We supply servo drives and motors to builders of small machines and robots, through distributors and our own web shop.
We need an AC servo motor with a built-in encoder for our 200 V drive, about 30,000 a year.

1. Rating: 750 W, 3000 rpm and 2.4 N m continuously, 7.1 N m peak, 4500 rpm top speed. The drive gives 4 A continuously and 12 A peak (rms).
2. Mounting: 80 mm square flange, pilot 70 h7 × 3 mm, four 6 mm holes on a 90 mm circle for M5 bolts.
3. Shaft end: 19 h6, standing out 35 mm from the mounting face, 6 mm key, M5 thread in the end.
4. Size: at most 125 mm behind the mounting face. Nothing but leads beyond 60 mm from the axis. Cabling must need no room behind the motor.
5. Mass: at most 2.6 kg.
6. Shaft load: 392 N radially at the middle of the shaft end together with 147 N axially. Bearings must last 20,000 h at 3000 rpm.
7. Duty: continuous, bolted to a metal plate, in air up to 40 °C. Horizontal axes only, so it need not hold a load without power.
8. Protection: IP65, except at the shaft opening and plugs. Leave room for an optional 30 mm shaft seal.
9. Feedback: 10,000 counts a turn with an index, and a start without searching for the rotor's angle. The drive offers 5 V at 200 mA and one RS-485 pair.
10. Connection: two leads, at least 200 mm from motor to plug, ending in our drive cable's 4-way and 6-way latching plugs.
11. People lift motors out of the carton by the leads. Each lead must stand an 80 N pull.
12. Damaged leads are a common return. We want to replace either one on a bench without opening the bearings.
13. Price matters: this is a mid-range product, not a premium one.

**Design reasoning**

## What the ratings ask for

At 3000 rpm, 750 W is 2.4 N m. The flange limits the stator to about 75 mm across, and the 125 mm body must also hold two bearings and an encoder. The shaft load sets the bearings. The returns make the lead exits as important as the motor.

I divide the length into 10 mm for the flange and its neck, 74 mm for the frame, 6 mm for the rear bracket and 22 mm for the encoder cover. That is 112 mm.

## Enough torque from a short stack

The motor is a direct-drive permanent-magnet machine with a 43 mm bore and a 43 mm stack. Rated torque puts 2.4 / 0.0215 = 112 N on the bore's surface, or 19 kPa. Ferrite magnets would be cheaper, but with about a third of the flux they need a stack near 130 mm, longer than the whole body allowed. I use sixteen N45SH neodymium segments in two rows of eight.

Two sintered steel cores carry them. A core of 35.6 mm, 3 mm magnets and a 0.2 mm glass-fibre wrap make 42 mm, which leaves a 0.5 mm air gap. Twelve slots and eight poles cog every 15 degrees, so the rows are staggered by 7.5. The cores are identical: their keyway lies 3.75 degrees off a pole and the second goes on reversed.

## Getting copper into the slots

A one-piece stator must be wound through its slot openings, here 2 mm wide. The needle would barely pass, and it needs a free lane down each slot that copper should fill. I split the stator into twelve teeth, wind each in the open, then close the ring and weld its seams. The price is twelve joints.

Each tooth is 86 sheets of 0.5 mm electrical steel, interlocked in the die. It gets two moulded PBT end caps, two polyester liners and 53 turns of 0.75 mm wire. Four coils in series make a phase, joined in star on a ring-shaped board.

I estimate 2.4 N m at 3.8 A and 7.1 N m at 12 A, warm. At 0.63 N m/A and 4500 rpm, the no-load line voltage is √3 × 0.63 × 471 / 3 = 171 V, inside the 200 V supply.

## Heat, and a stator that must not turn

Warm copper loses 3 × 3.8² × 1.354 ohm = 59 W, and iron and bearings perhaps 22 W more. Heat-conducting epoxy surrounds the coil ends and connection board. It is cast before the frame goes on, so it stays out of the threads.

The frame is 6063-T6 extrusion, shrunk on with up to 0.1 mm. At 105 °C aluminium outgrows steel by 75 × 11×10⁻⁶ × 85 = 0.07 mm, so little grip remains. A 3 mm steel pin in the first tooth's groove therefore takes the whole peak torque, 7.1 / 0.0375 = 190 N.

## Bearings for belt pull and thrust

The load acts 28.5 mm before the front bearing's middle, and the bearings are 70.5 mm apart. The front one carries 392 × 99 / 70.5 = 550 N and the rear one 158 N.

A 6004 in front, rated 9.4 kN, lasts (9400 / 550)³ million turns, or 27,700 h. Its 42 mm outside also passes the 43 mm stator bore, so the rotor goes in from behind with the bearing already pressed on. A 47 mm 6204 would not pass.

The rear bearing locates the shaft. It takes 147 N of thrust plus 75 N from the wave washer that preloads the front one. A 6202, rated 7.65 kN, sees an equivalent load of about 460 N and lasts about 25,500 h. A 6002 has the same bore but gives only about half that life, too little here. A steel retainer clamps the outer ring and a circlip holds the inner, so the encoder gap stays constant.

The C45 shaft sees about 14 MPa of bending in the grinding relief at the front bearing. Even trebled by the notch, 42 MPa is far below its fatigue strength of about 250 MPa.

## Counting to 10,000 on a hot motor

One count is 0.036 degrees. A magnet and sensor chip on the shaft end would be smaller, but its usual error is several counts. I choose a glass disc with 2500 lines, an index and three commutation tracks. The tracks tell the drive the rotor's sector at power-up.

The disc sits on a brass hub, 0.44 mm under the detector. Keys, flats and the stator pin align the tracks with the winding to within about 3 degrees. The PPS encoder base turns 5 degrees each way under its screws to remove the rest. Controller and line driver, not drawn here, must be of 125 °C grade. So must the board's connector: the JST GH drawn is rated for 85 °C and has to be replaced.

## Keeping water out and leads in

O-rings of 1 mm cord seal both bracket spigots. Flat nitrile gaskets seal the cover and power outlet. Steel sleeves round the screws set their squeeze at 20%, so the plastic does not carry the screw force. Each lead passes a rubber bush with a bore 0.5 mm under the sheath.

Both leads leave at the side and run forward, so nothing needs room behind. The power lead has a crimped ferrule that stops behind a rib in the outlet. Its three phase wires pass a grommet and are soldered to forked terminals; the earth wire has its own screw on bare frame metal. The encoder lead has a ferrule too, its flange caught between bush and clamp, and ends in a small plug on the board, with a loop of slack in the cover.

## Making 30,000 a year

Brackets are die-cast A380, turned where they locate something. The frame is sawn from one extruded section whose recesses clear the mounting bolts. Sheets and retainer come from progressive dies. The encoder base, dust ring, cover, outlet, lead clamp and end caps are injection-moulded. Bearings, magnets, disc, wire, keys, seal rings, screws and plugs are bought.

## Order of assembly and service

1. Wind the teeth, close and weld the ring, solder the board and cast the resin.
2. Press in the pin, shrink on the frame, and fit and solder the power lead from the open rear.
3. Build the rotor with both bearings and the rear bracket, slide it in from behind, then add washer and front bracket.
4. Fit the encoder, built and tried beforehand on a dummy shaft. Tighten its hub, time the base and clamp it.
5. Plug in the encoder lead, close the cover and clamp the lead.

To change the encoder lead, take off clamp and cover; its plug passes the cover's 8.2 mm hole. The power lead's solder joints are shut in by the rear bracket.

## Check against the brief

- **Torque and current:** to be tested. Peak torque uses all 12 A, with no margin. Weaker magnets would miss it, so the stack must be lengthened; 13 mm of the allowed length is free.
- **Top speed:** to be tested under load; the no-load voltage allows it.
- **Flange and shaft end:** met but for one length: 80 mm square, pilot 70 × 3 mm, four 6 mm holes on 90 mm, 6 mm key, M5 thread. The 19 mm diameter is 30.5 mm long, not 35, and ends at a step, where a hub stops 1.5 mm before the pilot. Unless the buyer agrees, the step must move back.
- **Size:** met, 112 mm behind the face (limit 125) and about 55 mm from the axis (limit 60), at the flange's corners. No lead needs room behind.
- **Mass:** met, about 2.3 kg of 2.6.
- **Bearing life:** met for fatigue by calculation, 25,500 h at the worse bearing against 20,000. The grease's life on so warm a motor is to be worked out and tested.
- **Continuous duty at 40 °C:** to be tested. I estimate 117 °C in the winding and 105 °C on the frame, too hot to touch. The motor's warning label therefore bears the hot-surface sign, and our installation instructions must require the machine's builder to fit a perforated guard wherever people can reach the motor; it hinders cooling, so the heat test must be run with it fitted. There is no brake, as horizontal axes need none.
- **IP65:** to be tested. The outlet's two screw holes break into the frame's bore outside the gasket, so adhesive on their threads must seal them. The 30 mm seal seat is there, empty and 4 mm deep; a seal that narrow for the 20 mm shaft has to be found.
- **Feedback:** 10,000 counts, index and commutation provided; accuracy and the 150 mA supply budget are to be tested. The lead has the one RS-485 pair, but the electronics that drive it have still to be drawn.
- **Leads:** met for length, about 240 and 250 mm to the plugs against 200. These are 4-way and 6-way AMP latching types; their fit to the drive cable must be confirmed.
- **80 N pull:** to be tested. Held by friction alone, the encoder lead could slip and a lifted motor fall, so it too has a crimped ferrule, caught behind its clamp. The clamp's two screws pass the pull into the plastic cover, 40 N each.
- **Replaceable leads:** met for the encoder lead, missed for the power lead, which needs rotor and rear bracket out. Soldered forks save a connector but cost this repair. Before release, the phase wires must be joined to short tails from the forks by sleeved crimp splices inside the power outlet, within reach once that is unscrewed; they add to the price, and whether they fit within the 60 mm limit, with slack to be remade, has to be worked out.
- **Price:** not costed. Quotes for magnets, disc and split stator must first show that it suits the mid-range.

The splices required before release are not yet in the model: its phase wires run to the forks without them.

design.py (build123d, millimetres) builds the pieces and their assembly, and ends with product, the parts list, where each made piece names the folder of its shop programs. Its other words: bodies: what moves as one, the first standing still; joins: how the copies of a body hold; joints: a tree, each at 0 in the pose drawn; cables: drawn only; order: each copy with the way it comes from, and how far; show: about six seconds of the product at work; stands: false if it is held, hung or bolted down; mounted: what a wall, door or bench holds; in_place: wound, tied or threaded where it sits; carries: the load of its use; yearly: how many are made in a year; spec: the ratings, loads, sizes and flows of such a product; drives: what moves each axis; tools: tool points with their payload. Part 1 of 3:

FILE: design.py
"""AC servo motor, 750 W, 200 V, 3000 rpm, 2.4 N m, with an incremental encoder.

The motor's pieces are drawn about its axis: z runs rearward from the mounting face and +x points to the outlets.
"""
import math

from build123d import *


# ---- Body
FLANGE = 80  # the usual 80 mm servo flange: pilot 70 h7, four holes of 6 on PCD 90
FLANGE_T = 8
FLANGE_R = 3
PILOT_D = 70
PILOT_H = 3
MOUNT_PCD = 90
MOUNT_HOLE = 6
FRAME_Z = 10  # seam between front bracket and frame
REAR_Z = 84  # seam between frame and rear bracket
COVER_Z = 90  # rear face of the rear bracket
LENGTH = 112
FLAT = 32  # width of the four flats
LOBE_FALL = 0.8  # each side falls by this from its flat to its lobes
LOBE_R = 4
RECESS = 25.5  # from the axis to the walls of the corner recesses
RECESS_R = 8
TIE_PCD = 84  # M4 screws of both brackets
TIE_ANGLE = 31.5
TIE_LONG = 14
TIE_THREAD = 11
TIE_POCKET_D = 8.2
TIE_POCKET_DEEP = 5
LEAD_IN = 0.5
DRAFT = 1
CORE_DRAFT = 3
STOCK = 0.5  # on the machined faces of the castings
CAST_R, RIB_R = 1.5, 0.8
PITCH = {3: 0.5, 4: 0.7, 5: 0.8}  # ISO metric coarse
CLEARANCE = {3: 3.4, 4: 4.5}
DRILL_POINT, JIG_DRILL_POINT = 140, 118
LIMITER_OD, LIMITER_ID, LIMITER_SLIT = 4.5, 3.2, 0.3  # sprung steel sleeves: they take the screws' force past plastic and gasket and set the squeeze
LIMITER_HOLE = LIMITER_OD + 0.1  # in the gaskets

# ---- Spigots and their O-rings
FRONT_BORE = 74
STATOR_D = 75
SPIGOT_LONG = 3.5
SPIGOT_PLAY = 0.03
SPIGOT_INSIDE = 68.4
CORD = 1
GROOVE_DEEP = 0.8
GROOVE_W = 1.3
GROOVE_FROM = 0.9  # from the bracket's face

# ---- Front bracket
SEAL_SEAT_D = 30  # stays empty: this version has no oil seal
SEAL_SEAT_Z = 1
SHAFT_HOLE = 23
FRONT_BEARING = (20, 42, 12)  # 6004: bore, outside, width
FRONT_BEARING_Z = 5
FRONT_BOSS_Z = 16
FRONT_FLOOR_Z = 1.5
BOSS_WALL = 2.8
RIB_T = 3.2
FRONT_RIBS = 8
FRONT_RIB_H = 8
LOBE_CORE, LOBE_CORE_D, LOBE_CORE_Z = (21.5, 35.3), 4.4, 3  # the lobes without a screw are cored from behind
WAVE_OD, WAVE_ID, WAVE_T, WAVE_HIGH = 41.6, 35, 0.5, 2  # three waves, 3.3 high when free: 75 N as fitted

# ---- Rear bracket and retainer
REAR_BEARING = (15, 35, 11)  # 6202: it takes the thrust and the preload. Both bearings are sealed, with polyurea grease for 150 C
REAR_BEARING_Z = 76
REAR_HOLE = 26
REAR_FLOOR_Z = 86.5
REAR_RIBS = 6
REAR_RIB_H = 4
RETAINER_PCD = 43
RETAINER_ANGLE = 60
RETAINER_OD, RETAINER_ID, RETAINER_T = 49, 27, 3
RETAINER_NIP = 0.2  # the outer ring stands proud of its boss by this, so the retainer clamps even a ring that is 0.12 under its width
RETAINER_PEG_PCD, RETAINER_PEG_D, RETAINER_PEG_H = 41, 3.2, 1.5  # half-sheared pegs centre and clock the retainer in three holes of the bracket
RETAINER_SINK_D, RETAINER_SINK = 6, 3
RETAINER_LUG_PCD = (RETAINER_PCD + RETAINER_PEG_PCD) / 2
LUG_D = 8.2
BASE_LUG_H = 5
BASE_THREAD = 5

# ---- Shaft
SHAFT_D = 19  # h6
SHAFT_OUT = 35
SHAFT_STEP_OUT, SHAFT_STEP_EDGE = 4.5, 0.2  # a hub that is pushed home stops here, 1.5 before the pilot
SHAFT_END_THREAD = 10  # M5, depth
CENTRE_D, CENTRE_ANGLE = 6.7, 60  # DIN 332 centre at the mouth of that thread
KEY_B, KEY_H, KEY_LONG, KEYWAY_DEEP = 6, 6, 22, 3.5  # DIN 6885 form C: one round end
KEY_ANGLE = 186
KEY_GRIP = 0.02  # keyways P9
KEYWAY_W = KEY_B - KEY_GRIP
CORE_KEY_B, CORE_KEY_LONG, CORE_KEYWAY_DEEP = 4, 45, 2.5  # DIN 6885 form A; it clocks the magnets to the encoder's flat
CORE_KEY_NOSE = 4  # it stands out behind the seat, so that a core finds the key before the press begins
COLLAR_D = 24
REAR_SHOULDER_D = 20  # for the rear bearing's inner ring
CORE_BORE = 22
CORE_PRESS = 0.04
BEARING_PRESS = 0.01  # mean interference of a k5 seat in its ring
HUB_BORE = 8
HUB_PLAY = 0.02
SHAFT_REAR_Z = 97.5
HUB_THREAD = 7  # M3
HUB_FLAT, HUB_FLAT_LONG = 3.3, 4.5  # from the axis to the flat on which the encoder hub's set screw bears
RELIEF_W, RELIEF_DEEP = 1.1, 0.25  # run-outs for the grinding wheel
CLIP_GROOVE, CLIP_SLOT = 14.3, 1.1  # DIN 471 for a 15 mm shaft
CLIP_T, CLIP_LUG, CLIP_B, CLIP_HOLE, CLIP_WIDE, CLIP_GAP = 1, 3.6, 2.2, 1.7, 3.4, 3.3

# ---- Stator: 12 slots for 8 poles
TEETH = 12
SHEET_T = 0.5
SHEETS = 86
STACK = SHEETS * SHEET_T
STACK_Z = 23
STATOR_BORE = 43
SHRINK_FIT = 0.1  # the frame, bored to +0.02 at most, is heated to take the stator; at 105 C 0.01 to 0.03 is left
YOKE_X = 33.2  # from the axis to the flat inside of the yoke
TOOTH_W = 6
TOOTH_X = 23.2  # where the tooth widens into its shoe
TOOTH_R = 0.4
SHOE_ANGLE = 12.3
SHOE_T = 0.8
TONGUE_AT, TONGUE_R, TONGUE_PLAY = 36, 0.6, 0.02
INTERLOCKS = [(25.5, 0), (31.5, 0)]  # half-sheared pegs, by which the die presses each sheet onto the one before
INTERLOCK_D, INTERLOCK_H, INTERLOCK_GRIP = 1.2, 0.25, 0.02
WELD_GROOVE_R, WELD_GROOVE_DEEP = 1, 0.35  # keeps the seam's welds under the shrink fit
STATOR_PIN_D, STATOR_PIN_LONG, STATOR_PIN_Z, STATOR_PIN_GRIP = 3, 4, 64, 0.02  # under the power outlet; it clocks the stator and bears its peak torque, 190 N
BACK_GROOVE_W, BACK_GROOVE_X = STATOR_PIN_D + 0.1, 36.2  # in each tooth's back, for the winder's chuck and that pin
LINER_T = 0.2  # one film lines a slot's side from end to end and is folded over the coil, so two lie between phases
LINER_OUT, FLAP_OUT = 1.5, 4.5  # how far the film and its flap stand out of the stack
FLAP_X = 22  # the flap's free edge
LINER_PLAY = 0.05  # from the flap to the middle of the slot, and to the film's other edge
FINE_DRAFT = 0.5
SADDLE_T, SADDLE_R = 2.5, 1
CHEEK_SHORT = 0.7  # from a cheek's end to the middle of the slot
INNER_CHEEK_H, INNER_CHEEK_T = 5.6, 1
OUTER_CHEEK_H, OUTER_CHEEK_T = 8, 1.6
LEG_FROM, LEG_TO, LEG_LONG = 3.6, 5.4, 4  # an insulator's legs stand behind the shoe and centre it on the tooth
# 53 turns a tooth in layers of 11, 11, 11, 10, 7 and 3; four teeth in series, star: 0.98 ohm a phase; warm, 2.4 N m at 3.8 A and 7.1 N m at 12 A.
# At its rating it loses 59 W in the copper and 22 W in iron and bearings: on its plate in air of 40 C, the frame reaches 105 C and the winding 117 C (class B).
WIRE_D, ENAMELLED_D, TURNS, LAYERS = 0.75, 0.834, 53, 6  # IEC 60317, grade 2
PIN_R = 32  # circle of the coils' wire ends
PIN_ANGLE = 90 / TEETH
PIN_HOLE = 1
BOARD_T = 1.6
PIN_TAIL = 0.6  # of wire ends and terminals, beyond the board
RING_BOARD_OD, RING_BOARD_ID = 70, 51
RING_BOARD_Z = STACK_Z + STACK + OUTER_CHEEK_H
FIRST_COIL = {"U": 1, "V": 0, "W": -1}  # the tooth at which each phase starts
PHASE_PAD_TURN = 4.5  # from a phase's first wire end to the pad of its lead
PHASE_HOLE = 1.3
TERMINAL_D, TERMINAL_H, TERMINAL_PIN, TERMINAL_SLOT = 2.2, 2.8, 1.2, 1.2  # forks that stand out of the resin, level with the window
RESIN_Z = 14.5
RESIN_STEP_R, RESIN_STEP_Z = 24.5, 17  # it clears the front bearing's boss
RESIN_RECESS_R, RESIN_RECESS_Z = RETAINER_OD / 2 + 0.5, REAR_BEARING_Z - RETAINER_T - 0.7  # and the retainer
RESIN_RIM, RESIN_COVER = 0.8, 1  # round and over the connection board
RESIN_PLAY = 0.1  # in the frame, for heat-conducting adhesive

# ---- Rotor
POLES = 8
CORE_D = 35.6
CORE_RIB_W, CORE_RIB_H = 1.5, 0.6
CORE_KEYWAY_W, CORE_KEYWAY_X = CORE_KEY_B + 0.05, 12.8  # half the stagger off a pole: the second core goes on the other way round
MAGNET_T, MAGNET_EDGE = 3, 1.2
MAGNET_ANGLE = 39.5
STAGGER = 7.5  # half a cogging period; the rotor has 0.92 kg cm2
WRAP_T = 0.2  # leaves an air gap of 0.5
PUTTY_D, PUTTY_H, PUTTY_AT = 4.5, 1.5, 15

# ---- Encoder
BASE_D, BASE_T, BASE_HOLE = 52, 2, 15
BASE_PILOT_H, BASE_PILOT_PLAY, BASE_PILOT_WALL = 2.5, 0.2, 1.3
CRUSH_RIBS, CRUSH_RIB_R, CRUSH = 6, 0.5, 0.06  # on the pilot: they centre the base without play
BASE_PCD = 59
BASE_EAR_W = 14
BASE_EAR_OUT = 4
BASE_SWING = 5  # the base turns this far each way, to time the commutation tracks; pin, key and flats leave 3 degrees at most
POST_PCD, POST_D, POST_ANGLE = 43.6, 5.6, 90
POST_CORE_D, POST_CORE_DEEP = 2.6, 3.7
PEG_ANGLE, PEG_POST_D, PEG_D, PEG_HOLE = 60, 3.6, 2, 2.05  # two pegs set the board, and so the detector, over the tracks
PEG_RELIEVED = 1.4  # the second peg's width toward the first
SCREW_PILOT_D, SCREW_PILOT_DEEP = 1.8, 6  # for thread-forming screws 2.2
DUST_RING_OD, DUST_RING_WALL = 37.6, 1.4
DUST_RING_GAP = 0.2  # under the board, which rests on its posts alone
ACCESS_ANGLE, ACCESS_W, ACCESS_H = 30, 2.8, 4.4  # notch for the key of the hub's set screw
TAPE_T, TAPE_H, TAPE_ANGLE = 0.1, 6, 24
RING_KEY_W, RING_KEY_H = 4, 1.2
TRACK_R = 13.5  # light source and detector face each other here
HOLDER_D, HOLDER_Z, HOLDER_H = 7, 2.2, 3
LED_D, LED_CAN_H, LED_FLANGE_D, LED_FLANGE_T = 4.7, 3.4, 5.4, 0.3  # TO-46; its rays stray 0.6 degrees, which blurs a line of pitch 0.034 by 0.014
LED_LENS_D, LED_H = 4, 4.2
LED_PLAY = 0.1  # for its glue
LED_LEAD, LED_PITCH, LED_LEAD_R, LED_HOLE = 0.45, 2.54, 20.5, 0.8
HUB_D, HUB_FLANGE_D, HUB_FLANGE_T, HUB_SPIGOT_D = 14, 18, 1.5, 10
HUB_SPIGOT_H = 1.8  # off the shaft, the spigot meets the board before the disc can meet the detector
DISC_FLAT, DISC_PLAY = 4.3, 0.1  # a flat in the disc's bore clocks its tracks to the hub's set screw
HUB_EDGE = 0.3
SET_SCREW_Z, SET_SCREW_LONG = 5, 4  # M3, on the shaft's flat
DISC_D, DISC_T, DISC_Z = 33, 0.76, 99  # 2500 lines, index and three commutation tracks
DETECTOR_W, DETECTOR_T = 5, 0.9
ENCODER_BOARD_Z = 101.1  # the detector lies 0.44 over the tracks
ENCODER_BOARD_HOLE, ENCODER_BOARD_SCREW = 7.5, 2.4
SOCKET_X, SOCKET_SIZE, SOCKET_WALL = 15, (5, 9.5, 4.25), 0.7  # JST GH, five ways at 1.25
SOCKET_PITCH = 1.25
BOARD_PLUG_LONG, BOARD_PLUG_W = 6.5, 7.5

# ---- Encoder cover and its outlet
COVER_INSET = 0.2
COVER_WALL = 2.2
COVER_CHAMFER = 0.4
COVER_GASKET_T = 1  # all seals are of peroxide-cured nitrile for 125 C, the flat ones 50 Shore A
SQUEEZE = 0.2  # share of their thickness by which the flat gaskets are squeezed
GASKET_WEB = 3.3
RIM_Z = COVER_Z + COVER_GASKET_T * (1 - SQUEEZE)
TIE_RELIEF_D, TIE_RELIEF_Z = 12.6, 96  # notches over the rear bracket's screws
COVER_SCREW = (20, 34)
WELL_D, WELL_Z = 6.4, 93
COVER_LIMITER = WELL_Z - COVER_Z
GABLE_W = 24
GABLE_SLOPE = 28
GABLE_SEAT = (47.9, 98.4)  # x and z of the middle of the sloping seat
GABLE_REAR_X = 46.5
CLAMP_H, CLAMP_T, CLAMP_EDGE_R = 12, 2, 0.4
CLAMP_SCREWS = 17
CLAMP_NOSE = 0.7  # presses the ferrule's flange onto the bush
ENCODER_FERRULE_BORE = 5.6  # as crimped into the sheath; the clamp's nose stops its flange when the lead is pulled
ENCODER_BUSH_D, ENCODER_BUSH_LONG, ENCODER_BUSH_SEAT = 10.2, 4.5, 5
CLAMP_HOLE, CLAMP_PILOT_DEEP = 6.8, 5
PASSAGE_W, PASSAGE_H, PASSAGE_Z = 7.4, 5, 100  # cored, from the bush's seat into the cover
WIRE_HOLE_D, WIRE_HOLE_DEEP = 8.2, 15  # drilled in line with the lead; the board plug passes it
GABLE_WALL, GABLE_RIB_Y = 1.6, 5.8  # the boss is cored out from the rear and from under the clamp
GABLE_FLOOR = [(47.3, 106.6), (43.8, 107), (39.8, 109.1)]  # x and z of the middle pocket's floor
GABLE_SIDE_FLOOR = [(47.3, 101.2), (43.2, 103.4), (39.8, 97)]
GABLE_SLOT_Z, GABLE_SLOT_H = 95.3, 2.2

# ---- Power outlet: its own x runs rearward and its own z away from the frame
OUTLET_Z = 56
OUTLET_LONG, OUTLET_W = 34, 36
OUTLET_TOP_LONG, OUTLET_TOP_W = 24, 30
OUTLET_REACH = 53  # from the axis
OUTLET_EAVES = 6
OUTLET_EDGE_R = 0.8
OUTLET_SEAT_X, OUTLET_SEAT_Z = 39.7, 55.5  # a milled seat, wider than the outlet, that runs out at the frame's rear end
OUTLET_WALL = 2
OUTLET_GASKET_T = 1
OUTLET_X = OUTLET_SEAT_X + OUTLET_GASKET_T * (1 - SQUEEZE)
OUTLET_H = OUTLET_REACH - OUTLET_X
OUTLET_SCREW_X, OUTLET_SCREWS = 13, 29
OUTLET_NOTCH_W, OUTLET_LIMITER = 6.5, 5.5
OUTLET_NOTCH_Z = OUTLET_SEAT_X + OUTLET_LIMITER - OUTLET_X
OUTLET_RIB_X, OUTLET_RIB_T = 26.3, 1.4  # closes the sealed room short of the rear bracket's seam
POWER_LEAD_Z = 5
POWER_BUSH_W, POWER_BUSH_SQUEEZE = 9.4, 0.4  # its seat is so much narrower along its whole length
BUSH_FLANGE_W, BUSH_CHEEK_T = 11.6, 1.6
SADDLE_RIB_X, SADDLE_ARCH_W = 4.9, 7.2  # the rib behind the bush, on which the lead's ferrule stops
FERRULE_X = SADDLE_RIB_X + OUTLET_RIB_T + 0.1
FERRULE_BORE, FERRULE_LONG, FERRULE_T, FERRULE_FLANGE_D = 6.2, 3.2, 0.5, 9.6  # as crimped into the sheath; with the bush it holds over 100 N
WINDOW_W, WINDOW_LONG, WINDOW_Z = 12, 5, 77.6
WINDOW_R = 2
GROMMET_WALL, GROMMET_LONG, GROMMET_FLANGE, GROMMET_GRIP = 1, 2.9, 0.8, 0.2
BARB_W, BARB_T, BARB_OUT = 3, 0.8, 0.7  # at both its ends, behind the frame's wall
EARTH_Y, EARTH_TURN, LUG_RISE = -11, 131, 20  # the lug is bent up toward the lead
LUG_RING, LUG_T, LUG_NECK, LUG_BARREL, LUG_BARREL_D = 5.5, 0.75, 5, 4.8, 3.3  # ring terminal R1.25-3
LOCK_WASHER_OD, LOCK_WASHER_T, LOCK_WASHER_B = 6.2, 0.8, 1.3  # DIN 127 B M3, pressed flat

POWER_LEAD_D, POWER_WIRE_D = 7, 1.8
ENCODER_LEAD_D, ENCODER_WIRE_D = 6.4, 1
LEAD_GRIP = 0.5  # the bushes are so much narrower than their leads
WIRE_BEND_R = 6  # of the phase wires
POWER_WAY = [(46.5, 44, 38), (51, 30, 32.5), (58, 12, 22), (66.5, -5, 12), (77, -25, 5.5), (85, -43, 3.6), (86, -62, 3.6), (80, -80, 3.6), (70.5, -92.5, 3.8)]
ENCODER_WAY = [(64, 85, 35.5), (78, 66, 26), (90, 48, 17), (101.5, 28.5, 10), (112, 7, 5), (120, -19, 3.3), (121.5, -50, 3.3), (117, -67, 3.4)]
SERVICE_LOOP = [((29, 7, 105.8), (0, 1, 0)), ((18, 17, 107), (-1, 0, 0)), ((7, 0, 107.2), (0, -1, 0)), ((18, -17, 107), (1, 0, 0)),
                ((28, -8, 107), (0.3, 1, 0))]  # slack in the cover, so that it lifts off far enough to unplug the board
POWER_SLEEVE_AT, POWER_SLEEVE_HEADING = (59.5, -98.5, 4), 196
ENCODER_SLEEVE_AT, ENCODER_SLEEVE_HEADING = (111, -77, 3.7), 226
POWER_SLEEVE = (19, 10, 4.6)  # length on the sheath, length on the wires, bore on the wires
ENCODER_SLEEVE = (20, 15, 4)
SLEEVE_T = 0.5
MARKER_D, MARKER_LONG, MARKER_AT, MARKER_HEADING = 3.8, 6, (20.5, -104.5, 7), 180
POWER_PLUG_AT, POWER_PLUG_HEADING = (-1.5, -106.5), 196
ENCODER_PLUG_AT, ENCODER_PLUG_HEADING = (80.5, -113.5), 246
PLUG_PITCH = 4.14  # AMP Mini-Universal MATE-N-LOK
PLUG_BODY, PLUG_NOSE, PLUG_WALL, PLUG_RIM = 14.5, 9.2, 0.75, 0.7
PLUG_CAVITY, CONTACT_PIN_D, CONTACT_Z = 3, 1.3, 4
LATCH_W, LATCH_T, LATCH_RISE, LATCH_FROM, LATCH_TO = 3.6, 1.1, 1.6, 4, 20

# ---- Labels, drawn without their print: length, width, front edge
LABEL_T = 0.1
RATING_LABEL = (30, 43, 16)
WARNING_LABEL = (20, 11, 39)
ENCODER_LABEL = (17, 26, 91.5)

ON_Z = (Align.CENTER, Align.CENTER, Align.MIN)
UNDER_Z = (Align.CENTER, Align.CENTER, Align.MAX)
FROM_X = (Align.MIN, Align.CENTER, Align.MIN)
SIDE = Plane(origin=(FLANGE / 2, 0, 0), x_dir=(0, 0, 1), z_dir=(1, 0, 0))  # the flat that carries the power outlet
OUTLET_SEAT = SIDE.offset(OUTLET_SEAT_X - FLANGE / 2)


def slope(angle):
    return math.tan(math.radians(angle))


def polar(radius, angle):
    return radius * math.cos(math.radians(angle)), radius * math.sin(math.radians(angle))


def circle_of(pcd, count, first):
    return [polar(pcd / 2, first + 360 / count * k) for k in range(count)]


def four_times(*corners):
    """The corners of one quarter, repeated round the axis."""
    out = []
    for _ in range(4):
        out += corners
        corners = [(-c[1], c[0], *c[2:]) for c in corners]
    return out


TIES = circle_of(TIE_PCD, 4, TIE_ANGLE)
MOUNT_HOLES = circle_of(MOUNT_PCD, 4, 45)
COVER_SCREWS = four_times(COVER_SCREW)
LOBE_CORES = four_times(LOBE_CORE)
RETAINER_SCREWS = circle_of(RETAINER_PCD, 3, RETAINER_ANGLE)
RETAINER_PEGS = circle_of(RETAINER_PEG_PCD, 3, RETAINER_ANGLE + 60)
BASE_SCREWS = circle_of(BASE_PCD, 2, 90)
POSTS = circle_of(POST_PCD, 3, POST_ANGLE)
PEGS = circle_of(POST_PCD, 2, PEG_ANGLE)
OUTLET_HOLES = [(OUTLET_SCREW_X, side * OUTLET_SCREWS / 2) for side in (-1, 1)]
CLAMP_HOLES = [(0, side * CLAMP_SCREWS / 2) for side in (-1, 1)]
COIL_ENDS = [[polar(PIN_R, 360 / TEETH * k + side * PIN_ANGLE) for side in (-1, 1)] for k in range(TEETH)]
PHASE_ANGLES = {phase: 360 / TEETH * k - PIN_ANGLE + PHASE_PAD_TURN for phase, k in FIRST_COIL.items()}
PHASE_PADS = {phase: polar(PIN_R, angle) for phase, angle in PHASE_ANGLES.items()}
LED_PADS = [(-LED_LEAD_R, side * LED_PITCH / 2) for side in (-1, 1)]
SEAT = Plane(origin=(GABLE_SEAT[0], 0, GABLE_SEAT[1]), x_dir=(slope(GABLE_SLOPE), 0, 1), z_dir=(1, 0, -slope(GABLE_SLOPE)))


def figure(corners, plane=Plane.XY):
    """A closed outline through corners (u, v), or (u, v, radius) where they are rounded."""
    with BuildSketch(plane) as sketch:
        Polygon(*[c[:2] for c in corners], align=None)
        for u, v, radius in (c for c in corners if len(c) == 3):
            fillet(sketch.vertices().sort_by_distance((u, v, 0))[0], radius)
    return sketch.sketch


def half_section(*corners):
    """The section (r, z) of a round piece."""
    return figure(corners, Plane.XZ)


def body_corners(inset=0):
    """The outline that frame, brackets and cover share: four flats, eight lobes and four recesses for the mounting bolts."""
    fall = LOBE_FALL / (RECESS - FLAT / 2)
    flat, crease, recess = FLANGE / 2 - inset, FLAT / 2 - inset * math.tan(math.atan(fall) / 2), RECESS - inset
    lobe = flat - fall * (recess - crease)
    return four_times((flat, crease), (lobe, recess, LOBE_R - inset), (recess, recess, RECESS_R + inset), (recess, lobe, LOBE_R - inset), (crease, flat))


def body_outline(z, inset=0):
    return figure(body_corners(inset), Plane.XY.offset(z))


def drafted_body(start, end, inset=0):
    """A length of that outline that narrows rearward."""
    with BuildPart() as body:
        loft([body_outline(start, inset), body_outline(end, inset + (end - start) * slope(DRAFT))], ruled=True)
    return body.part


def tap_drill_depth(d, thread):
    return thread + 3 * PITCH[d]


def tapped_hole(d, thread):
    """A blind tapped hole from z = 0 down, with the drill's run-out and point."""
    core, deep = (d - PITCH[d]) / 2, tap_drill_depth(d, thread)
    with BuildPart() as hole:
        revolve(half_section((0, 0), (d / 2, 0), (d / 2, -thread), (core, -thread), (core, -deep), (0, -deep - core / slope(DRILL_POINT / 2))), Axis.Z)
    return hole.part


def drilled_hole(d, deep):
    """A blind hole from z = 0 down, with the drill's point."""
    with BuildPart() as hole:
        revolve(half_section((0, 0), (d / 2, 0), (d / 2, -deep), (0, -deep - d / 2 / slope(JIG_DRILL_POINT / 2))), Axis.Z)
    return hole.part


def pin(d, height, draft=DRAFT):
    """A drafted round boss or core pin that is d across at z = 0 and narrows upward."""
    with BuildPart() as cone:
        Cone(d / 2, d / 2 - height * slope(draft), height, align=ON_Z)
    return cone.part


def ribs(count, inner, outer, floor, high):
    """Radial ribs with rounded crests, from a boss to the wall round it; high is negative if they point forward."""
    with BuildPart() as star:
        with BuildSketch(Plane.XY.offset(floor - math.copysign(1, high))):
            with PolarLocations((inner + outer) / 2, count):
                Rectangle(outer - inner + 3, RIB_T)
        extrude(amount=high + math.copysign(1, high), taper=CORE_DRAFT)
        fillet([e for e in star.edges().group_by(Axis.Z)[-(high > 0)] if e.length > RIB_T], RIB_R)
    return star.part


def spigot_contour(bore, face, way):
    """A bracket's spigot (r, z) from its face to its end, with the O-ring's groove; way is +1 if it points rearward."""
    r, root = (bore - SPIGOT_PLAY) / 2, bore / 2 - GROOVE_DEEP
    steps = [(r, 0), (r, GROOVE_FROM), (root, GROOVE_FROM), (root, GROOVE_FROM + GROOVE_W), (r, GROOVE_FROM + GROOVE_W), (r, SPIGOT_LONG - LEAD_IN), (r - LEAD_IN, SPIGOT_LONG)]
    return [(radius, face + way * z) for radius, z in steps]


# ---------------------------------------------------------------- Housing
def front_casting():
    """The front bracket as it leaves the die, which parts at the flange's rear edge."""
    seat, top, spigot_end = FRONT_BEARING[1] / 2, FRONT_BOSS_Z + STOCK, FRAME_Z + SPIGOT_LONG + STOCK
    rim, boss, inside, lean = FRONT_BORE / 2 + STOCK, seat + BOSS_WALL, SPIGOT_INSIDE / 2, slope(CORE_DRAFT)
    with BuildPart() as casting:
        with BuildSketch(Plane.XY.offset(FLANGE_T)):
            RectangleRounded(FLANGE, FLANGE, FLANGE_R)
        extrude(amount=-FLANGE_T - STOCK, taper=DRAFT)
        extrude(body_outline(FLANGE_T), FRAME_Z + STOCK - FLANGE_T)
        Cylinder(PILOT_D / 2, 2 * LENGTH, mode=Mode.SUBTRACT)
        revolve(half_section(
            (SEAL_SEAT_D / 2 - STOCK, -PILOT_H - STOCK), (PILOT_D / 2 + STOCK - 0.1, -PILOT_H - STOCK), (PILOT_D / 2 + STOCK, -STOCK, RIB_R),
            (rim + 1.2, -STOCK), (rim + 1.2, FRAME_Z + STOCK), (rim + 0.1, FRAME_Z + STOCK, RIB_R), (rim, spigot_end), (inside, spigot_end),
            (inside - (spigot_end - FRONT_FLOOR_Z) * lean, FRONT_FLOOR_Z, CAST_R), (boss + (top - FRONT_FLOOR_Z) * lean, FRONT_FLOOR_Z, CAST_R),
            (boss, top), (seat - 0.3, top), (seat - 0.8, FRONT_BEARING_Z - WAVE_HIGH + STOCK, RIB_R),
            (SHAFT_HOLE / 2 - 0.3, FRONT_BEARING_Z - WAVE_HIGH + STOCK), (SHAFT_HOLE / 2 - STOCK, SEAL_SEAT_Z - STOCK), (SEAL_SEAT_D / 2 - 0.8, SEAL_SEAT_Z - STOCK, RIB_R)), Axis.Z)
        add(ribs(FRONT_RIBS, boss, inside, FRONT_FLOOR_Z, FRONT_RIB_H))
        fillet(casting.edges(Select.NEW), RIB_R)
        mouth = TIE_POCKET_D + 2 * (TIE_POCKET_DEEP + STOCK) * lean
        with BuildSketch(Plane.XY.offset(-STOCK)):  # pockets for the screw heads, open to the flange's edges
            with PolarLocations(0, 4):
                with Locations((TIES[0][0] + mouth / 2, TIES[0][1])):
                    SlotCenterToCenter(mouth, mouth)
        extrude(amount=TIE_POCKET_DEEP + STOCK, taper=CORE_DRAFT, mode=Mode.SUBTRACT)
        lobe_core, bolt_core = pin(LOBE_CORE_D, FRAME_Z + STOCK - LOBE_CORE_Z, CORE_DRAFT), pin(MOUNT_HOLE - STOCK, FLANGE_T + STOCK, CORE_DRAFT)
        with Locations(*[Location((x, y, FRAME_Z + STOCK), (180, 0, 0)) for x, y in LOBE_CORES]):
            add(lobe_core, mode=Mode.SUBTRACT)
        with Locations(*[(x, y, -STOCK) for x, y in MOUNT_HOLES]):
            add(bolt_core, mode=Mode.SUBTRACT)
    return casting.part


def make_front_bracket():
    seat, floor, edge = FRONT_BEARING[1] / 2, FRONT_BEARING_Z - WAVE_HIGH, LEAD_IN
    with BuildPart() as bracket:
        add(front_casting())
        revolve(half_section(  # mounting face, pilot, seal seat, shaft hole and bearing seat
            (0, -2 * PILOT_H), (FLANGE, -2 * PILOT_H), (FLANGE, 0), (PILOT_D / 2, 0), (PILOT_D / 2, edge - PILOT_H), (PILOT_D / 2 - edge, -PILOT_H),
            (SEAL_SEAT_D / 2 + edge, -PILOT_H), (SEAL_SEAT_D / 2, edge - PILOT_H), (SEAL_SEAT_D / 2, SEAL_SEAT_Z), (SHAFT_HOLE / 2, SEAL_SEAT_Z),
            (SHAFT_HOLE / 2, floor), (seat, floor), (seat, FRONT_BOSS_Z - edge), (seat + edge, FRONT_BOSS_Z), (seat + 2 * BOSS_WALL, FRONT_BOSS_Z),
            (seat + 2 * BOSS_WALL, STACK_Z), (0, STACK_Z)), Axis.Z, mode=Mode.SUBTRACT)
        revolve(half_section(  # rear face and spigot
            (FLANGE, FRAME_Z), *spigot_contour(FRONT_BORE, FRAME_Z, 1), (SPIGOT_INSIDE / 2 - 2, FRAME_Z + SPIGOT_LONG),
            (SPIGOT_INSIDE / 2 - 2, STACK_Z), (FLANGE, STACK_Z)), Axis.Z, mode=Mode.SUBTRACT)
        with Locations(*MOUNT_HOLES):
            Hole(MOUNT_HOLE / 2)
        with Locations(*TIES):
            Hole(CLEARANCE[4] / 2)
    return bracket.part


def make_frame():
    with BuildPart() as frame:
        extrude(body_outline(FRAME_Z), REAR_Z - FRAME_Z)
        revolve(half_section(  # the stator stops on the step in the bore
            (0, FRAME_Z), (FRONT_BORE / 2 + LEAD_IN, FRAME_Z), (FRONT_BORE / 2, FRAME_Z + LEAD_IN), (FRONT_BORE / 2, STACK_Z), (STATOR_D / 2, STACK_Z),
            (STATOR_D / 2, REAR_Z - LEAD_IN), (STATOR_D / 2 + LEAD_IN, REAR_Z), (0, REAR_Z)), Axis.Z, mode=Mode.SUBTRACT)
        tie_hole = tapped_hole(4, TIE_THREAD)
        with Locations(*[Location((x, y, REAR_Z)) for x, y in TIES], *[Location((x, y, FRAME_Z), (180, 0, 0)) for x, y in TIES]):
            add(tie_hole, mode=Mode.SUBTRACT)
        with Locations(OUTLET_SEAT.location * Pos(OUTLET_SEAT_Z, 0)):
            Box(LENGTH, FLANGE, FLANGE, align=FROM_X, mode=Mode.SUBTRACT)
        with BuildSketch(SIDE):  # window for the phase wires, M3 holes for the outlet and the earth lug, reamed hole for the stator's pin
            with Locations((WINDOW_Z, 0)):
                RectangleRounded(WINDOW_LONG, WINDOW_W, WINDOW_R)
            with Locations(*[(OUTLET_Z + x, y) for x, y in OUTLET_HOLES], (WINDOW_Z, -EARTH_Y)):
                Circle(3 / 2)
            with Locations((STATOR_PIN_Z, 0)):
                Circle((STATOR_PIN_D - STATOR_PIN_GRIP) / 2)
        extrude(amount=-FLANGE / 8, mode=Mode.SUBTRACT)
    return frame.part


def rear_casting():
    """The rear bracket as it leaves the die, which parts at the plate's front edge."""
    seat, shoulder = REAR_BEARING[1] / 2, REAR_BEARING_Z + REAR_BEARING[2]
    face, back, boss_end, spigot_end = REAR_Z - STOCK, COVER_Z + STOCK, REAR_BEARING_Z + RETAINER_NIP - STOCK, REAR_Z - SPIGOT_LONG - STOCK
    rim, boss, inside, lean = STATOR_D / 2 + STOCK, seat + BOSS_WALL, SPIGOT_INSIDE / 2, slope(CORE_DRAFT)
    with BuildPart() as casting:
        add(drafted_body(face, back))
        Cylinder(PILOT_D / 2, 2 * LENGTH, mode=Mode.SUBTRACT)
        revolve(half_section(
            (0, back), (rim - 1, back), (rim + 1, face), (rim, face, RIB_R), (rim - 0.1, spigot_end), (inside, spigot_end),
            (inside - (REAR_FLOOR_Z - spigot_end) * lean, REAR_FLOOR_Z, CAST_R), (boss + (REAR_FLOOR_Z - boss_end) * lean, REAR_FLOOR_Z, CAST_R),
            (boss, boss_end), (0, boss_end)), Axis.Z)
        add(ribs(REAR_RIBS, boss, inside, REAR_FLOOR_Z, -REAR_RIB_H))
        fillet(casting.edges(Select.NEW), RIB_R)
        floor = Plane.XY.offset(REAR_FLOOR_Z)
        with BuildSketch(floor):  # lugs for the retainer's screws and pegs
            with PolarLocations(RETAINER_LUG_PCD / 2 - 2, 6, RETAINER_ANGLE):
                SlotCenterToCenter(4, LUG_D)
        extrude(amount=boss_end - REAR_FLOOR_Z, taper=CORE_DRAFT)
        with BuildSketch(floor):  # lugs for the encoder's screws
            with PolarLocations(BASE_PCD / 2 + 2, 2, 90):
                SlotCenterToCenter(4, LUG_D)
        extrude(amount=-BASE_LUG_H, taper=CORE_DRAFT)
        revolve(half_section(
            (0, boss_end), (seat - 0.3, boss_end), (seat - 0.8, shoulder - STOCK, RIB_R), (REAR_HOLE / 2 - 0.3, shoulder - STOCK), (REAR_HOLE / 2 - 0.6, back), (0, back)), Axis.Z, mode=Mode.SUBTRACT)
    return casting.part


def make_rear_bracket():
    seat, shoulder, boss_end = REAR_BEARING[1] / 2, REAR_BEARING_Z + REAR_BEARING[2], REAR_BEARING_Z + RETAINER_NIP
    with BuildPart() as bracket:
        add(rear_casting())
        revolve(half_section(
            (0, LENGTH), (FLANGE, LENGTH), (FLANGE, COVER_Z), (REAR_HOLE / 2 + LEAD_IN, COVER_Z), (REAR_HOLE / 2, COVER_Z - LEAD_IN), (REAR_HOLE / 2, shoulder),
            (seat, shoulder), (seat, boss_end + LEAD_IN), (seat + LEAD_IN, boss_end), (SPIGOT_INSIDE / 2 - 2, boss_end), (SPIGOT_INSIDE / 2 - 2, REAR_Z - SPIGOT_LONG),
            *spigot_contour(STATOR_D, REAR_Z, -1)[::-1], (FLANGE, REAR_Z), (FLANGE, STACK_Z), (0, STACK_Z)), Axis.Z, mode=Mode.SUBTRACT)
        base_hole = tapped_hole(3, BASE_THREAD)
        with Locations((0, 0, COVER_Z)):
            with Locations(*TIES):
                Hole(CLEARANCE[4] / 2)
            with Locations(*COVER_SCREWS):
                Hole(3 / 2)
            with Locations(*RETAINER_SCREWS):
                CounterBoreHole(CLEARANCE[3] / 2, RETAINER_SINK_D / 2, RETAINER_SINK)
            with Locations(*RETAINER_PEGS):
                Hole(CLEARANCE[3] / 2)
            with Locations(*BASE_SCREWS):
                add(base_hole, mode=Mode.SUBTRACT)
    return bracket.part


def make_bearing_retainer():
    with BuildPart() as retainer:
        with BuildSketch():
            Circle(RETAINER_OD / 2)
            Circle(RETAINER_ID / 2, mode=Mode.SUBTRACT)
            with Locations(*RETAINER_SCREWS):
                Circle(3 / 2, mode=Mode.SUBTRACT)
        extrude(amount=RETAINER_T)
        with Locations(*RETAINER_PEGS):
            Cylinder(RETAINER_PEG_D / 2, RETAINER_T + RETAINER_PEG_H, align=ON_Z)
            Cylinder(RETAINER_PEG_D / 2, RETAINER_PEG_H, align=ON_Z, mode=Mode.SUBTRACT)
    return retainer.part


# ---------------------------------------------------------------- Rotor
# The shaft's steps: diameter, from, to. Each is chamfered on the side from which something slides on.
FRONT_STEPS = [(SHAFT_D, -SHAFT_OUT, -SHAFT_STEP_OUT), (FRONT_BEARING[0] + BEARING_PRESS, -SHAFT_STEP_OUT, FRONT_BEARING_Z + FRONT_BEARING[2])]
REAR_STEPS = [(HUB_BORE - HUB_PLAY, SHAFT_REAR_Z, COVER_Z), (REAR_BEARING[0] + BEARING_PRESS, COVER_Z, REAR_BEARING_Z),
              (REAR_SHOULDER_D, REAR_BEARING_Z, STACK_Z + STACK), (CORE_BORE + CORE_PRESS, STACK_Z + STACK, STACK_Z)]
# Its grooves, all as wide as the circlip's: root diameter, front flank.
SHAFT_GROOVES = [(FRONT_BEARING[0] - 2 * RELIEF_DEEP, FRONT_STEPS[-1][2] - RELIEF_W), (CORE_BORE - 2 * RELIEF_DEEP, STACK_Z),
                 (REAR_BEARING[0] - 2 * RELIEF_DEEP, REAR_BEARING_Z), (CLIP_GROOVE, REAR_BEARING_Z + REAR_BEARING[2]), (HUB_BORE - 2 * RELIEF_DEEP, COVER_Z)]
SHAFT_CHAMFER = 0.4
CORE_KEY_X, CORE_KEY_Z = CORE_BORE / 2 - CORE_KEYWAY_DEEP, STACK_Z + STACK + CORE_KEY_NOSE - CORE_KEY_LONG / 2  # the middle of its underside


def step_chamfer(start):
    """The low step behind the drive end keeps a face for a hub to stop on."""
    return SHAFT_STEP_EDGE if start == -SHAFT_STEP_OUT else SHAFT_CHAMFER


def stepped(steps, way):
    return [p for d, start, end in steps for p in ((d / 2 - step_chamfer(start), start), (d / 2, start + way * step_chamfer(start)), (d / 2, end))]


def make_shaft():
    collar = [(COLLAR_D / 2, FRONT_STEPS[-1][2]), (COLLAR_D / 2, STACK_Z)]
    with BuildPart() as shaft:
        revolve(half_section((0, -SHAFT_OUT), *stepped(FRONT_STEPS, 1), *collar, *stepped(REAR_STEPS, -1)[::-1], (0, SHAFT_REAR_Z)), Axis.Z)
        for root, z in SHAFT_GROOVES:
            revolve(half_section((root / 2, z), (COLLAR_D, z), (COLLAR_D, z + CLIP_SLOT), (root / 2, z + CLIP_SLOT)), Axis.Z, mode=Mode.SUBTRACT)
        end_hole, hub_hole = tapped_hole(5, SHAFT_END_THREAD), tapped_hole(3, HUB_THREAD)
        with Locations(Location((0, 0, -SHAFT_OUT), (180, 0, 0))):
            add(end_hole, mode=Mode.SUBTRACT)
            CounterSinkHole(5 / 2, CENTRE_D / 2, SHAFT_END_THREAD / 2, CENTRE_ANGLE)
        with Locations((0, 0, SHAFT_REAR_Z)):
            add(hub_hole, mode=Mode.SUBTRACT)
        with Locations((HUB_FLAT, 0, SHAFT_REAR_Z - HUB_FLAT_LONG)):
            Box(HUB_BORE, HUB_BORE, HUB_FLAT_LONG, align=FROM_X, mode=Mode.SUBTRACT)
        with BuildSketch(Plane.YZ.offset(SHAFT_D / 2 - KEYWAY_DEEP)):  # keyway, open at the shaft's end
            with Locations((0, -SHAFT_OUT)):
                SlotOverall(2 * KEY_LONG, KEYWAY_W, rotation=90)
        extrude(amount=KEY_H, mode=Mode.SUBTRACT)
        with BuildSketch(Plane.YZ.offset(CORE_KEY_X)):  # keyway for the cores, in line with the encoder's flat
            with Locations((0, CORE_KEY_Z)):
                SlotOverall(CORE_KEY_LONG, CORE_KEY_B - KEY_GRIP, rotation=90)
        extrude(amount=CORE_KEY_B, mode=Mode.SUBTRACT)
    return shaft.part


def make_key():
    with BuildPart() as key:
        with BuildSketch():
            SlotOverall(2 * KEY_LONG, KEY_B)
            Rectangle(KEY_LONG, KEY_B, align=(Align.MIN, Align.CENTER), mode=Mode.INTERSECT)
        extrude(amount=KEY_H)
        chamfer(key.edges().group_by(Axis.Z)[-1], 0.3)
    return key.part


def make_core_key():
    with BuildPart() as key:
        with BuildSketch():
            SlotOverall(CORE_KEY_LONG, CORE_KEY_B)
        extrude(amount=CORE_KEY_B)
        chamfer(key.edges().group_by(Axis.Z)[-1], 0.3)
    return key.part


def core_outline():
    """Round, with a rib between each two magnets."""
    with BuildSketch() as outline:
        Circle(CORE_D / 2)
        with PolarLocations(CORE_D / 2, POLES, 180 / POLES):
            RectangleRounded(2 * CORE_RIB_H, CORE_RIB_W, 0.3)
    return outline.sketch


def core_keyway():
    with BuildSketch() as keyway:
        with Locations(Rot(0, 0, STAGGER / 2)):
            RectangleRounded(CORE_KEYWAY_X, CORE_KEYWAY_W, 0.25, align=(Align.MIN, Align.CENTER))
    return keyway.sketch


def make_rotor_core():
    with BuildPart() as core:
        extrude(core_outline(), STACK / 2)
        with Locations(Rot(180, 0, 0), Pos(0, 0, STACK / 2)):
            CounterSinkHole(CORE_BORE / 2, CORE_BORE / 2 + LEAD_IN, STACK / 2, 90)
        extrude(core_keyway(), STACK / 2, mode=Mode.SUBTRACT)
    return core.part


def make_magnet():
    """Thick in the middle and thin at the edges, for a sinusoidal field."""
    r, half = CORE_D / 2, MAGNET_ANGLE / 2
    with BuildPart() as magnet:
        with BuildSketch():
            with BuildLine():
                inner = ThreePointArc(polar(r, -half), (r, 0), polar(r, half))
                outer = ThreePointArc(polar(r + MAGNET_EDGE, -half), (r + MAGNET_T, 0), polar(r + MAGNET_EDGE, half))
                Line(inner @ 0, outer @ 0)
                Line(inner @ 1, outer @ 1)
            make_face()
        extrude(amount=STACK / 2, dir=(0, 0, 1))
    return magnet.part


def tube(outside, bore, length):
    with BuildPart() as ring:
        Cylinder(outside / 2, length, align=ON_Z)
        Hole(bore / 2)
    return ring.part


def make_magnet_wrap():
    return tube(CORE_D + 2 * (MAGNET_T + WRAP_T), CORE_D + 2 * MAGNET_T, STACK)


def make_balance_weight():
    with BuildPart() as putty:
        revolve(half_section((0, 0), (PUTTY_D / 2, 0), (PUTTY_D / 2, PUTTY_H, 1), (0, PUTTY_H)), Axis.Z)
    return putty.part


# ---------------------------------------------------------------- Stator
HALF_SLOT = 180 / TEETH
COIL_INSIDE, COIL_OUTSIDE = TOOTH_X + LINER_T, YOKE_X - LINER_T
COIL_WINDOW = TOOTH_W + 2 * LINER_T
COIL_BUILD = ENAMELLED_D * (1 + (LAYERS - 1) * math.sqrt(3) / 2)  # each layer lies in the grooves of the one under it
RESIN_END = RING_BOARD_Z + BOARD_T + RESIN_COVER


def slot_side(x, short):
    """The y at x of a line that keeps this far from the middle of the slot."""
    return x * slope(HALF_SLOT) - short / math.cos(math.radians(HALF_SLOT))


COIL_KNEE = (COIL_WINDOW / 2 + COIL_BUILD - slot_side(0, LINER_PLAY + LINER_T)) / slope(HALF_SLOT)  # from here outward the coil has all its layers


def tooth_outline():
    """One T-shaped segment, with a tongue on one end of its yoke and a groove in the other."""
    outer, bore = (STATOR_D + SHRINK_FIT) / 2, STATOR_BORE / 2
    flank = [polar(outer, HALF_SLOT), (YOKE_X, YOKE_X * slope(HALF_SLOT)), (YOKE_X, TOOTH_W / 2), (TOOTH_X, TOOTH_W / 2), polar(bore + SHOE_T, SHOE_ANGLE), polar(bore, SHOE_ANGLE)]
    with BuildSketch() as outline:
        with BuildLine():
            ThreePointArc(polar(outer, -HALF_SLOT), (outer, 0), flank[0])
            ThreePointArc(polar(bore, -SHOE_ANGLE), (bore, 0), flank[-1])
            Polyline(*flank)
            Polyline(*[(x, -y) for x, y in flank])
        make_face()
        fillet([v for v in outline.vertices() if abs(v.X - YOKE_X) < 0.01 and abs(v.Y) < TOOTH_W], TOOTH_R)
        with Locations(polar(TONGUE_AT, HALF_SLOT)):
            Circle(TONGUE_R)
        with Locations(polar(TONGUE_AT, -HALF_SLOT)):
            Circle(TONGUE_R + TONGUE_PLAY, mode=Mode.SUBTRACT)
        with Locations(*[polar(outer + WELD_GROOVE_R - WELD_GROOVE_DEEP, side * HALF_SLOT) for side in (-1, 1)]):
            Circle(WELD_GROOVE_R, mode=Mode.SUBTRACT)
        with Locations((BACK_GROOVE_X, 0)):
            RectangleRounded(BACK_GROOVE_W, BACK_GROOVE_W, 0.25, align=(Align.MIN, Align.CENTER), mode=Mode.SUBTRACT)
    return outline.sketch


def make_tooth_lamination():
    with BuildPart() as sheet:
        extrude(tooth_outline(), SHEET_T, dir=(0, 0, 1))
        with Locations(*INTERLOCKS):
            Cylinder((INTERLOCK_D + INTERLOCK_GRIP) / 2, SHEET_T + INTERLOCK_H, align=ON_Z)
            Cylinder(INTERLOCK_D / 2, INTERLOCK_H, align=ON_Z, mode=Mode.SUBTRACT)
    return sheet.part


def make_end_lamination():
    """Pierced in place of pegs, so that the finished stack parts from the next one in the die."""
    with BuildPart() as sheet:
        extrude(tooth_outline(), SHEET_T, dir=(0, 0, 1))
        with Locations(*INTERLOCKS):
            Hole(INTERLOCK_D / 2)
    return sheet.part


def liner_corners(inset):
    """The film's way round one side of a coil, from the shoe over tooth and yoke to the flap's edge; inset is 0 for its outside."""
    shoe, flank, yoke, radius = TOOTH_X + inset, TOOTH_W / 2 + inset, YOKE_X - inset, TOOTH_R - inset
    lip, edge = slot_side(TOOTH_X, 2 * LINER_PLAY + LINER_T), FLAP_X + inset * math.sin(math.radians(HALF_SLOT))
    return [(shoe, lip), (shoe, flank, radius), (yoke, flank, radius), (yoke, slot_side(yoke, LINER_PLAY + inset), radius), (edge, slot_side(edge, LINER_PLAY + inset))]


EAR_X = YOKE_X - 1  # the flap's ears end short of its fold


def make_slot_liner():
    outside, inside = liner_corners(0), liner_corners(LINER_T)
    fold = [(x, slot_side(x, LINER_PLAY + inset)) for inset in (LINER_T, 0) for x in [EAR_X + inset * math.sin(math.radians(HALF_SLOT))]]
    with BuildPart() as liner:
        extrude(figure(outside + inside[::-1]), STACK / 2 + LINER_OUT, both=True)
        extrude(figure([outside[-1], inside[-1], *fold]), STACK / 2 + FLAP_OUT, both=True)
    return liner.part


def cheeks():
    """The two walls of an insulator between which the coil's end is wound."""
    with BuildPart() as walls:
        for x, thick, high, way in ((TOOTH_X, INNER_CHEEK_T, INNER_CHEEK_H, Align.MAX), (YOKE_X, OUTER_CHEEK_T, OUTER_CHEEK_H, Align.MIN)):
            with BuildSketch():
                with Locations((x, 0)):
                    Rectangle(thick, 2 * slot_side(x, CHEEK_SHORT), align=(way, Align.CENTER))
            extrude(amount=high, taper=FINE_DRAFT)
    return walls.part


def make_tooth_insulator():
    """The cap on each end of a tooth; the slot liners stand up beside its saddle."""
    half, front = TOOTH_W / 2, TOOTH_X - INNER_CHEEK_T
    shoe_x, shoe_y = polar(STATOR_BORE / 2 + SHOE_T, SHOE_ANGLE)
    rise = (shoe_y - half) / (TOOTH_X - shoe_x)
    leg = [(TOOTH_X, LEG_FROM), (TOOTH_X, LEG_TO), (front, LEG_TO), (front, half + LINER_PLAY + rise * INNER_CHEEK_T), (TOOTH_X - (LEG_FROM - half - LINER_PLAY) / rise, LEG_FROM)]
    with BuildPart() as insulator:
        extrude(figure(leg), LEG_LONG, dir=(0, 0, -1), taper=FINE_DRAFT)
        mirror(about=Plane.XZ)
        saddle = figure([(-half, 0), (half, 0), (half, SADDLE_T, SADDLE_R), (-half, SADDLE_T, SADDLE_R)], Plane.YZ.offset(TOOTH_X - 0.5))
        extrude(saddle, YOKE_X - TOOTH_X + 1, dir=(1, 0, 0))
        add(cheeks())
    return insulator.part


def coil_outline(x):
    """The outside of a coil at x from the axis: it fills its half of the slot up to the liner's flap."""
    build = min(COIL_BUILD, slot_side(x, LINER_PLAY + LINER_T) - COIL_WINDOW / 2)
    with BuildSketch(Plane.YZ.offset(x)) as outline:
        RectangleRounded(COIL_WINDOW + 2 * build, STACK + 2 * (SADDLE_T + build), SADDLE_R + build)
    return outline.sketch

def make_coil():
    with BuildPart() as coil:
        loft([coil_outline(x) for x in (COIL_INSIDE, COIL_KNEE, COIL_OUTSIDE)], ruled=True)
        with BuildSketch(Plane.YZ):
            RectangleRounded(COIL_WINDOW, STACK + 2 * SADDLE_T, SADDLE_R)
        extrude(amount=STATOR_D, mode=Mode.SUBTRACT)
        ends = coil.faces().sort_by(Axis.X)
        chamfer([edge for end in (ends[0], ends[-1]) for edge in end.inner_wires()[0].edges()], LINER_T)
        with Locations(*[(x, y, STACK / 2 + SADDLE_T) for x, y in COIL_ENDS[0]]):  # start and finish, through the connection board
            Cylinder(WIRE_D / 2, OUTER_CHEEK_H + BOARD_T + PIN_TAIL - SADDLE_T, align=ON_Z)
    return coil.part


def make_encapsulation():
    """Resin round both coil ends and the connection board, joined through the slot openings. It is cast in a mould before the frame goes on."""
    bore, rear, board_r = STATOR_BORE / 2, STACK_Z + STACK, RING_BOARD_OD / 2 + RESIN_RIM
    front_r, rear_r, middle = (FRONT_BORE - RESIN_PLAY) / 2, (STATOR_D - RESIN_PLAY) / 2, STACK_Z + STACK / 2
    with BuildPart() as wound:
        loft([coil_outline(x) for x in (TOOTH_X - 0.1, COIL_KNEE, YOKE_X + 0.1)], ruled=True)
        walls = cheeks()
        with Locations((0, 0, STACK / 2), Location((0, 0, -STACK / 2), (180, 0, 0))):
            add(walls)
        with Locations(*COIL_ENDS[0]):
            Cylinder(WIRE_D / 2, STACK / 2 + OUTER_CHEEK_H + BOARD_T + PIN_TAIL, align=ON_Z)
    with BuildPart() as resin:
        revolve(half_section((bore, RESIN_STEP_Z), (RESIN_STEP_R, RESIN_STEP_Z), (RESIN_STEP_R + 1, RESIN_Z), (front_r - LEAD_IN, RESIN_Z), (front_r, RESIN_Z + LEAD_IN),
                             (front_r, STACK_Z), (bore, STACK_Z)), Axis.Z)
        revolve(half_section((bore, rear), (rear_r, rear), (rear_r, RING_BOARD_Z), (board_r, RING_BOARD_Z), (board_r, RESIN_END), (RESIN_RECESS_R + LEAD_IN, RESIN_END),
                             (RESIN_RECESS_R, RESIN_END - LEAD_IN), (RESIN_RECESS_R, RESIN_RECESS_Z), (bore, RESIN_RECESS_Z)), Axis.Z)
        with Locations(*[Location((0, 0, middle), (0, 0, 2 * HALF_SLOT * k)) for k in range(TEETH)]):
            add(wound.part, mode=Mode.SUBTRACT)
        with BuildSketch(Plane.XY.offset(middle)):  # the liners' ends
            RegularPolygon(YOKE_X + 0.2, TEETH, major_radius=False, rotation=HALF_SLOT)
            RegularPolygon(TOOTH_X - 0.2, TEETH, major_radius=False, rotation=HALF_SLOT, mode=Mode.SUBTRACT)
            with PolarLocations(FLAP_X / math.cos(math.radians(HALF_SLOT)) - 0.1, TEETH, HALF_SLOT):
                Rectangle(TOOTH_W, 2 * (LINER_PLAY + LINER_T), align=(Align.MIN, Align.CENTER))
        extrude(amount=STACK / 2 + FLAP_OUT, both=True, mode=Mode.SUBTRACT)
        with BuildSketch(Plane.XY.offset(STACK_Z)):
            with PolarLocations(bore, TEETH, HALF_SLOT):
                Rectangle(SHOE_T, 2 * bore * slope(HALF_SLOT - SHOE_ANGLE), align=(Align.MIN, Align.CENTER))
        extrude(amount=STACK)
        board, terminal = tube(RING_BOARD_OD, RING_BOARD_ID, BOARD_T), make_phase_terminal()
        with Locations((0, 0, RING_BOARD_Z)):
            add(board, mode=Mode.SUBTRACT)
        with Locations(*[(x, y, RING_BOARD_Z + BOARD_T) for x, y in PHASE_PADS.values()]):
            add(terminal, mode=Mode.SUBTRACT)
        with Locations((BACK_GROOVE_X, 0, RESIN_Z)):  # only the first tooth's groove is kept open, so the stator passes its pin in one position
            Box(BACK_GROOVE_W, BACK_GROOVE_W, STACK_Z - RESIN_Z, align=FROM_X, mode=Mode.SUBTRACT)
    return resin.part


def make_phase_terminal():
    """A forked solder terminal; its wire lies along x."""
    shank, body, foot = TERMINAL_PIN / 2, TERMINAL_D / 2, -BOARD_T - PIN_TAIL
    with BuildPart() as terminal:
        revolve(half_section((0, foot), (shank, foot), (shank, 0), (body, 0), (body, TERMINAL_H), (0, TERMINAL_H)), Axis.Z)
        with Locations((0, 0, WINDOW_Z - RING_BOARD_Z - BOARD_T - TERMINAL_SLOT / 2)):
            Box(2 * TERMINAL_D, TERMINAL_SLOT, TERMINAL_H, align=ON_Z, mode=Mode.SUBTRACT)
    return terminal.part


def make_connection_board():
    with BuildPart() as board:
        with BuildSketch():
            Circle(RING_BOARD_OD / 2)
            Circle(RING_BOARD_ID / 2, mode=Mode.SUBTRACT)
            with Locations(*[end for coil in COIL_ENDS for end in coil]):
                Circle(PIN_HOLE / 2, mode=Mode.SUBTRACT)
            with Locations(*PHASE_PADS.values()):
                Circle(PHASE_HOLE / 2, mode=Mode.SUBTRACT)
        extrude(amount=BOARD_T)
    return board.part


# ---------------------------------------------------------------- Encoder
POST_H = ENCODER_BOARD_Z - COVER_Z - BASE_T
DUST_RING_H = POST_H - DUST_RING_GAP
HUB_SEAT = DISC_Z - COVER_Z
HUB_BORE_DEEP = SHAFT_REAR_Z - COVER_Z + 0.5  # the hub is drawn onto the shaft's shoulder, not its end


def make_encoder_base():
    pilot = REAR_HOLE - BASE_PILOT_PLAY
    with BuildPart() as base:
        with BuildSketch() as plate:
            Circle(BASE_D / 2)
            RectangleRounded(BASE_EAR_W, BASE_PCD + 2 * BASE_EAR_OUT, 3)
            Circle(BASE_HOLE / 2, mode=Mode.SUBTRACT)
            for middle in (90, 270):
                with BuildLine(mode=Mode.PRIVATE) as swing:
                    CenterArc((0, 0), BASE_PCD / 2, middle - BASE_SWING, 2 * BASE_SWING)
                SlotArc(swing.wire(), CLEARANCE[3], mode=Mode.SUBTRACT)
        extrude(plate.sketch, BASE_T)
        inside = pilot / 2 - BASE_PILOT_WALL
        revolve(half_section((pilot / 2, 0), (inside, 0), (inside, -BASE_PILOT_H), (pilot / 2 - 0.3, -BASE_PILOT_H), (pilot / 2, 0.3 - BASE_PILOT_H)), Axis.Z)
        with PolarLocations((REAR_HOLE + CRUSH) / 2 - CRUSH_RIB_R, CRUSH_RIBS):
            Cylinder(CRUSH_RIB_R, BASE_PILOT_H - LEAD_IN, align=UNDER_Z)
        post, hole, relief = pin(POST_D, POST_H), pin(SCREW_PILOT_D, SCREW_PILOT_DEEP, FINE_DRAFT), pin(POST_CORE_D, POST_CORE_DEEP)
        with Locations(*[(x, y, BASE_T) for x, y in POSTS]):  # they carry the board and centre the dust ring
            add(post)
        with Locations(*[Location((x, y, BASE_T + POST_H), (180, 0, 0)) for x, y in POSTS]):
            add(hole, mode=Mode.SUBTRACT)
        with Locations(*POSTS):
            add(relief, mode=Mode.SUBTRACT)
        peg_post = pin(PEG_POST_D, DUST_RING_H)
        for (x, y), wide in zip(PEGS, (2 * PEG_D, PEG_RELIEVED)):
            with BuildPart(mode=Mode.PRIVATE) as peg:
                Cylinder(PEG_D / 2, POST_H + BOARD_T, align=ON_Z)
                chamfer(peg.edges().sort_by(Axis.Z)[-1], 0.3)
                Box(wide, 2 * PEG_D, LENGTH, rotation=(0, 0, PEG_ANGLE), mode=Mode.INTERSECT)
            with Locations((x, y, BASE_T)):
                add([peg_post, peg.part])
        with Locations(((DUST_RING_OD - DUST_RING_WALL) / 2, 0, BASE_T)):  # key for the dust ring
            Box(2, RING_KEY_W - 0.2, RING_KEY_H - 0.2, align=ON_Z)
    return base.part


def access_notch():
    foot, head = ACCESS_W / 2, ACCESS_W / 2 - ACCESS_H * slope(CORE_DRAFT)
    across = Plane.YZ.rotated((0, 0, ACCESS_ANGLE)).offset(TRACK_R)
    with BuildPart() as notch:
        extrude(figure([(-foot, 0), (foot, 0), (head, ACCESS_H), (-head, ACCESS_H)], across), DUST_RING_OD / 2 + 2 - TRACK_R)
    return notch.part
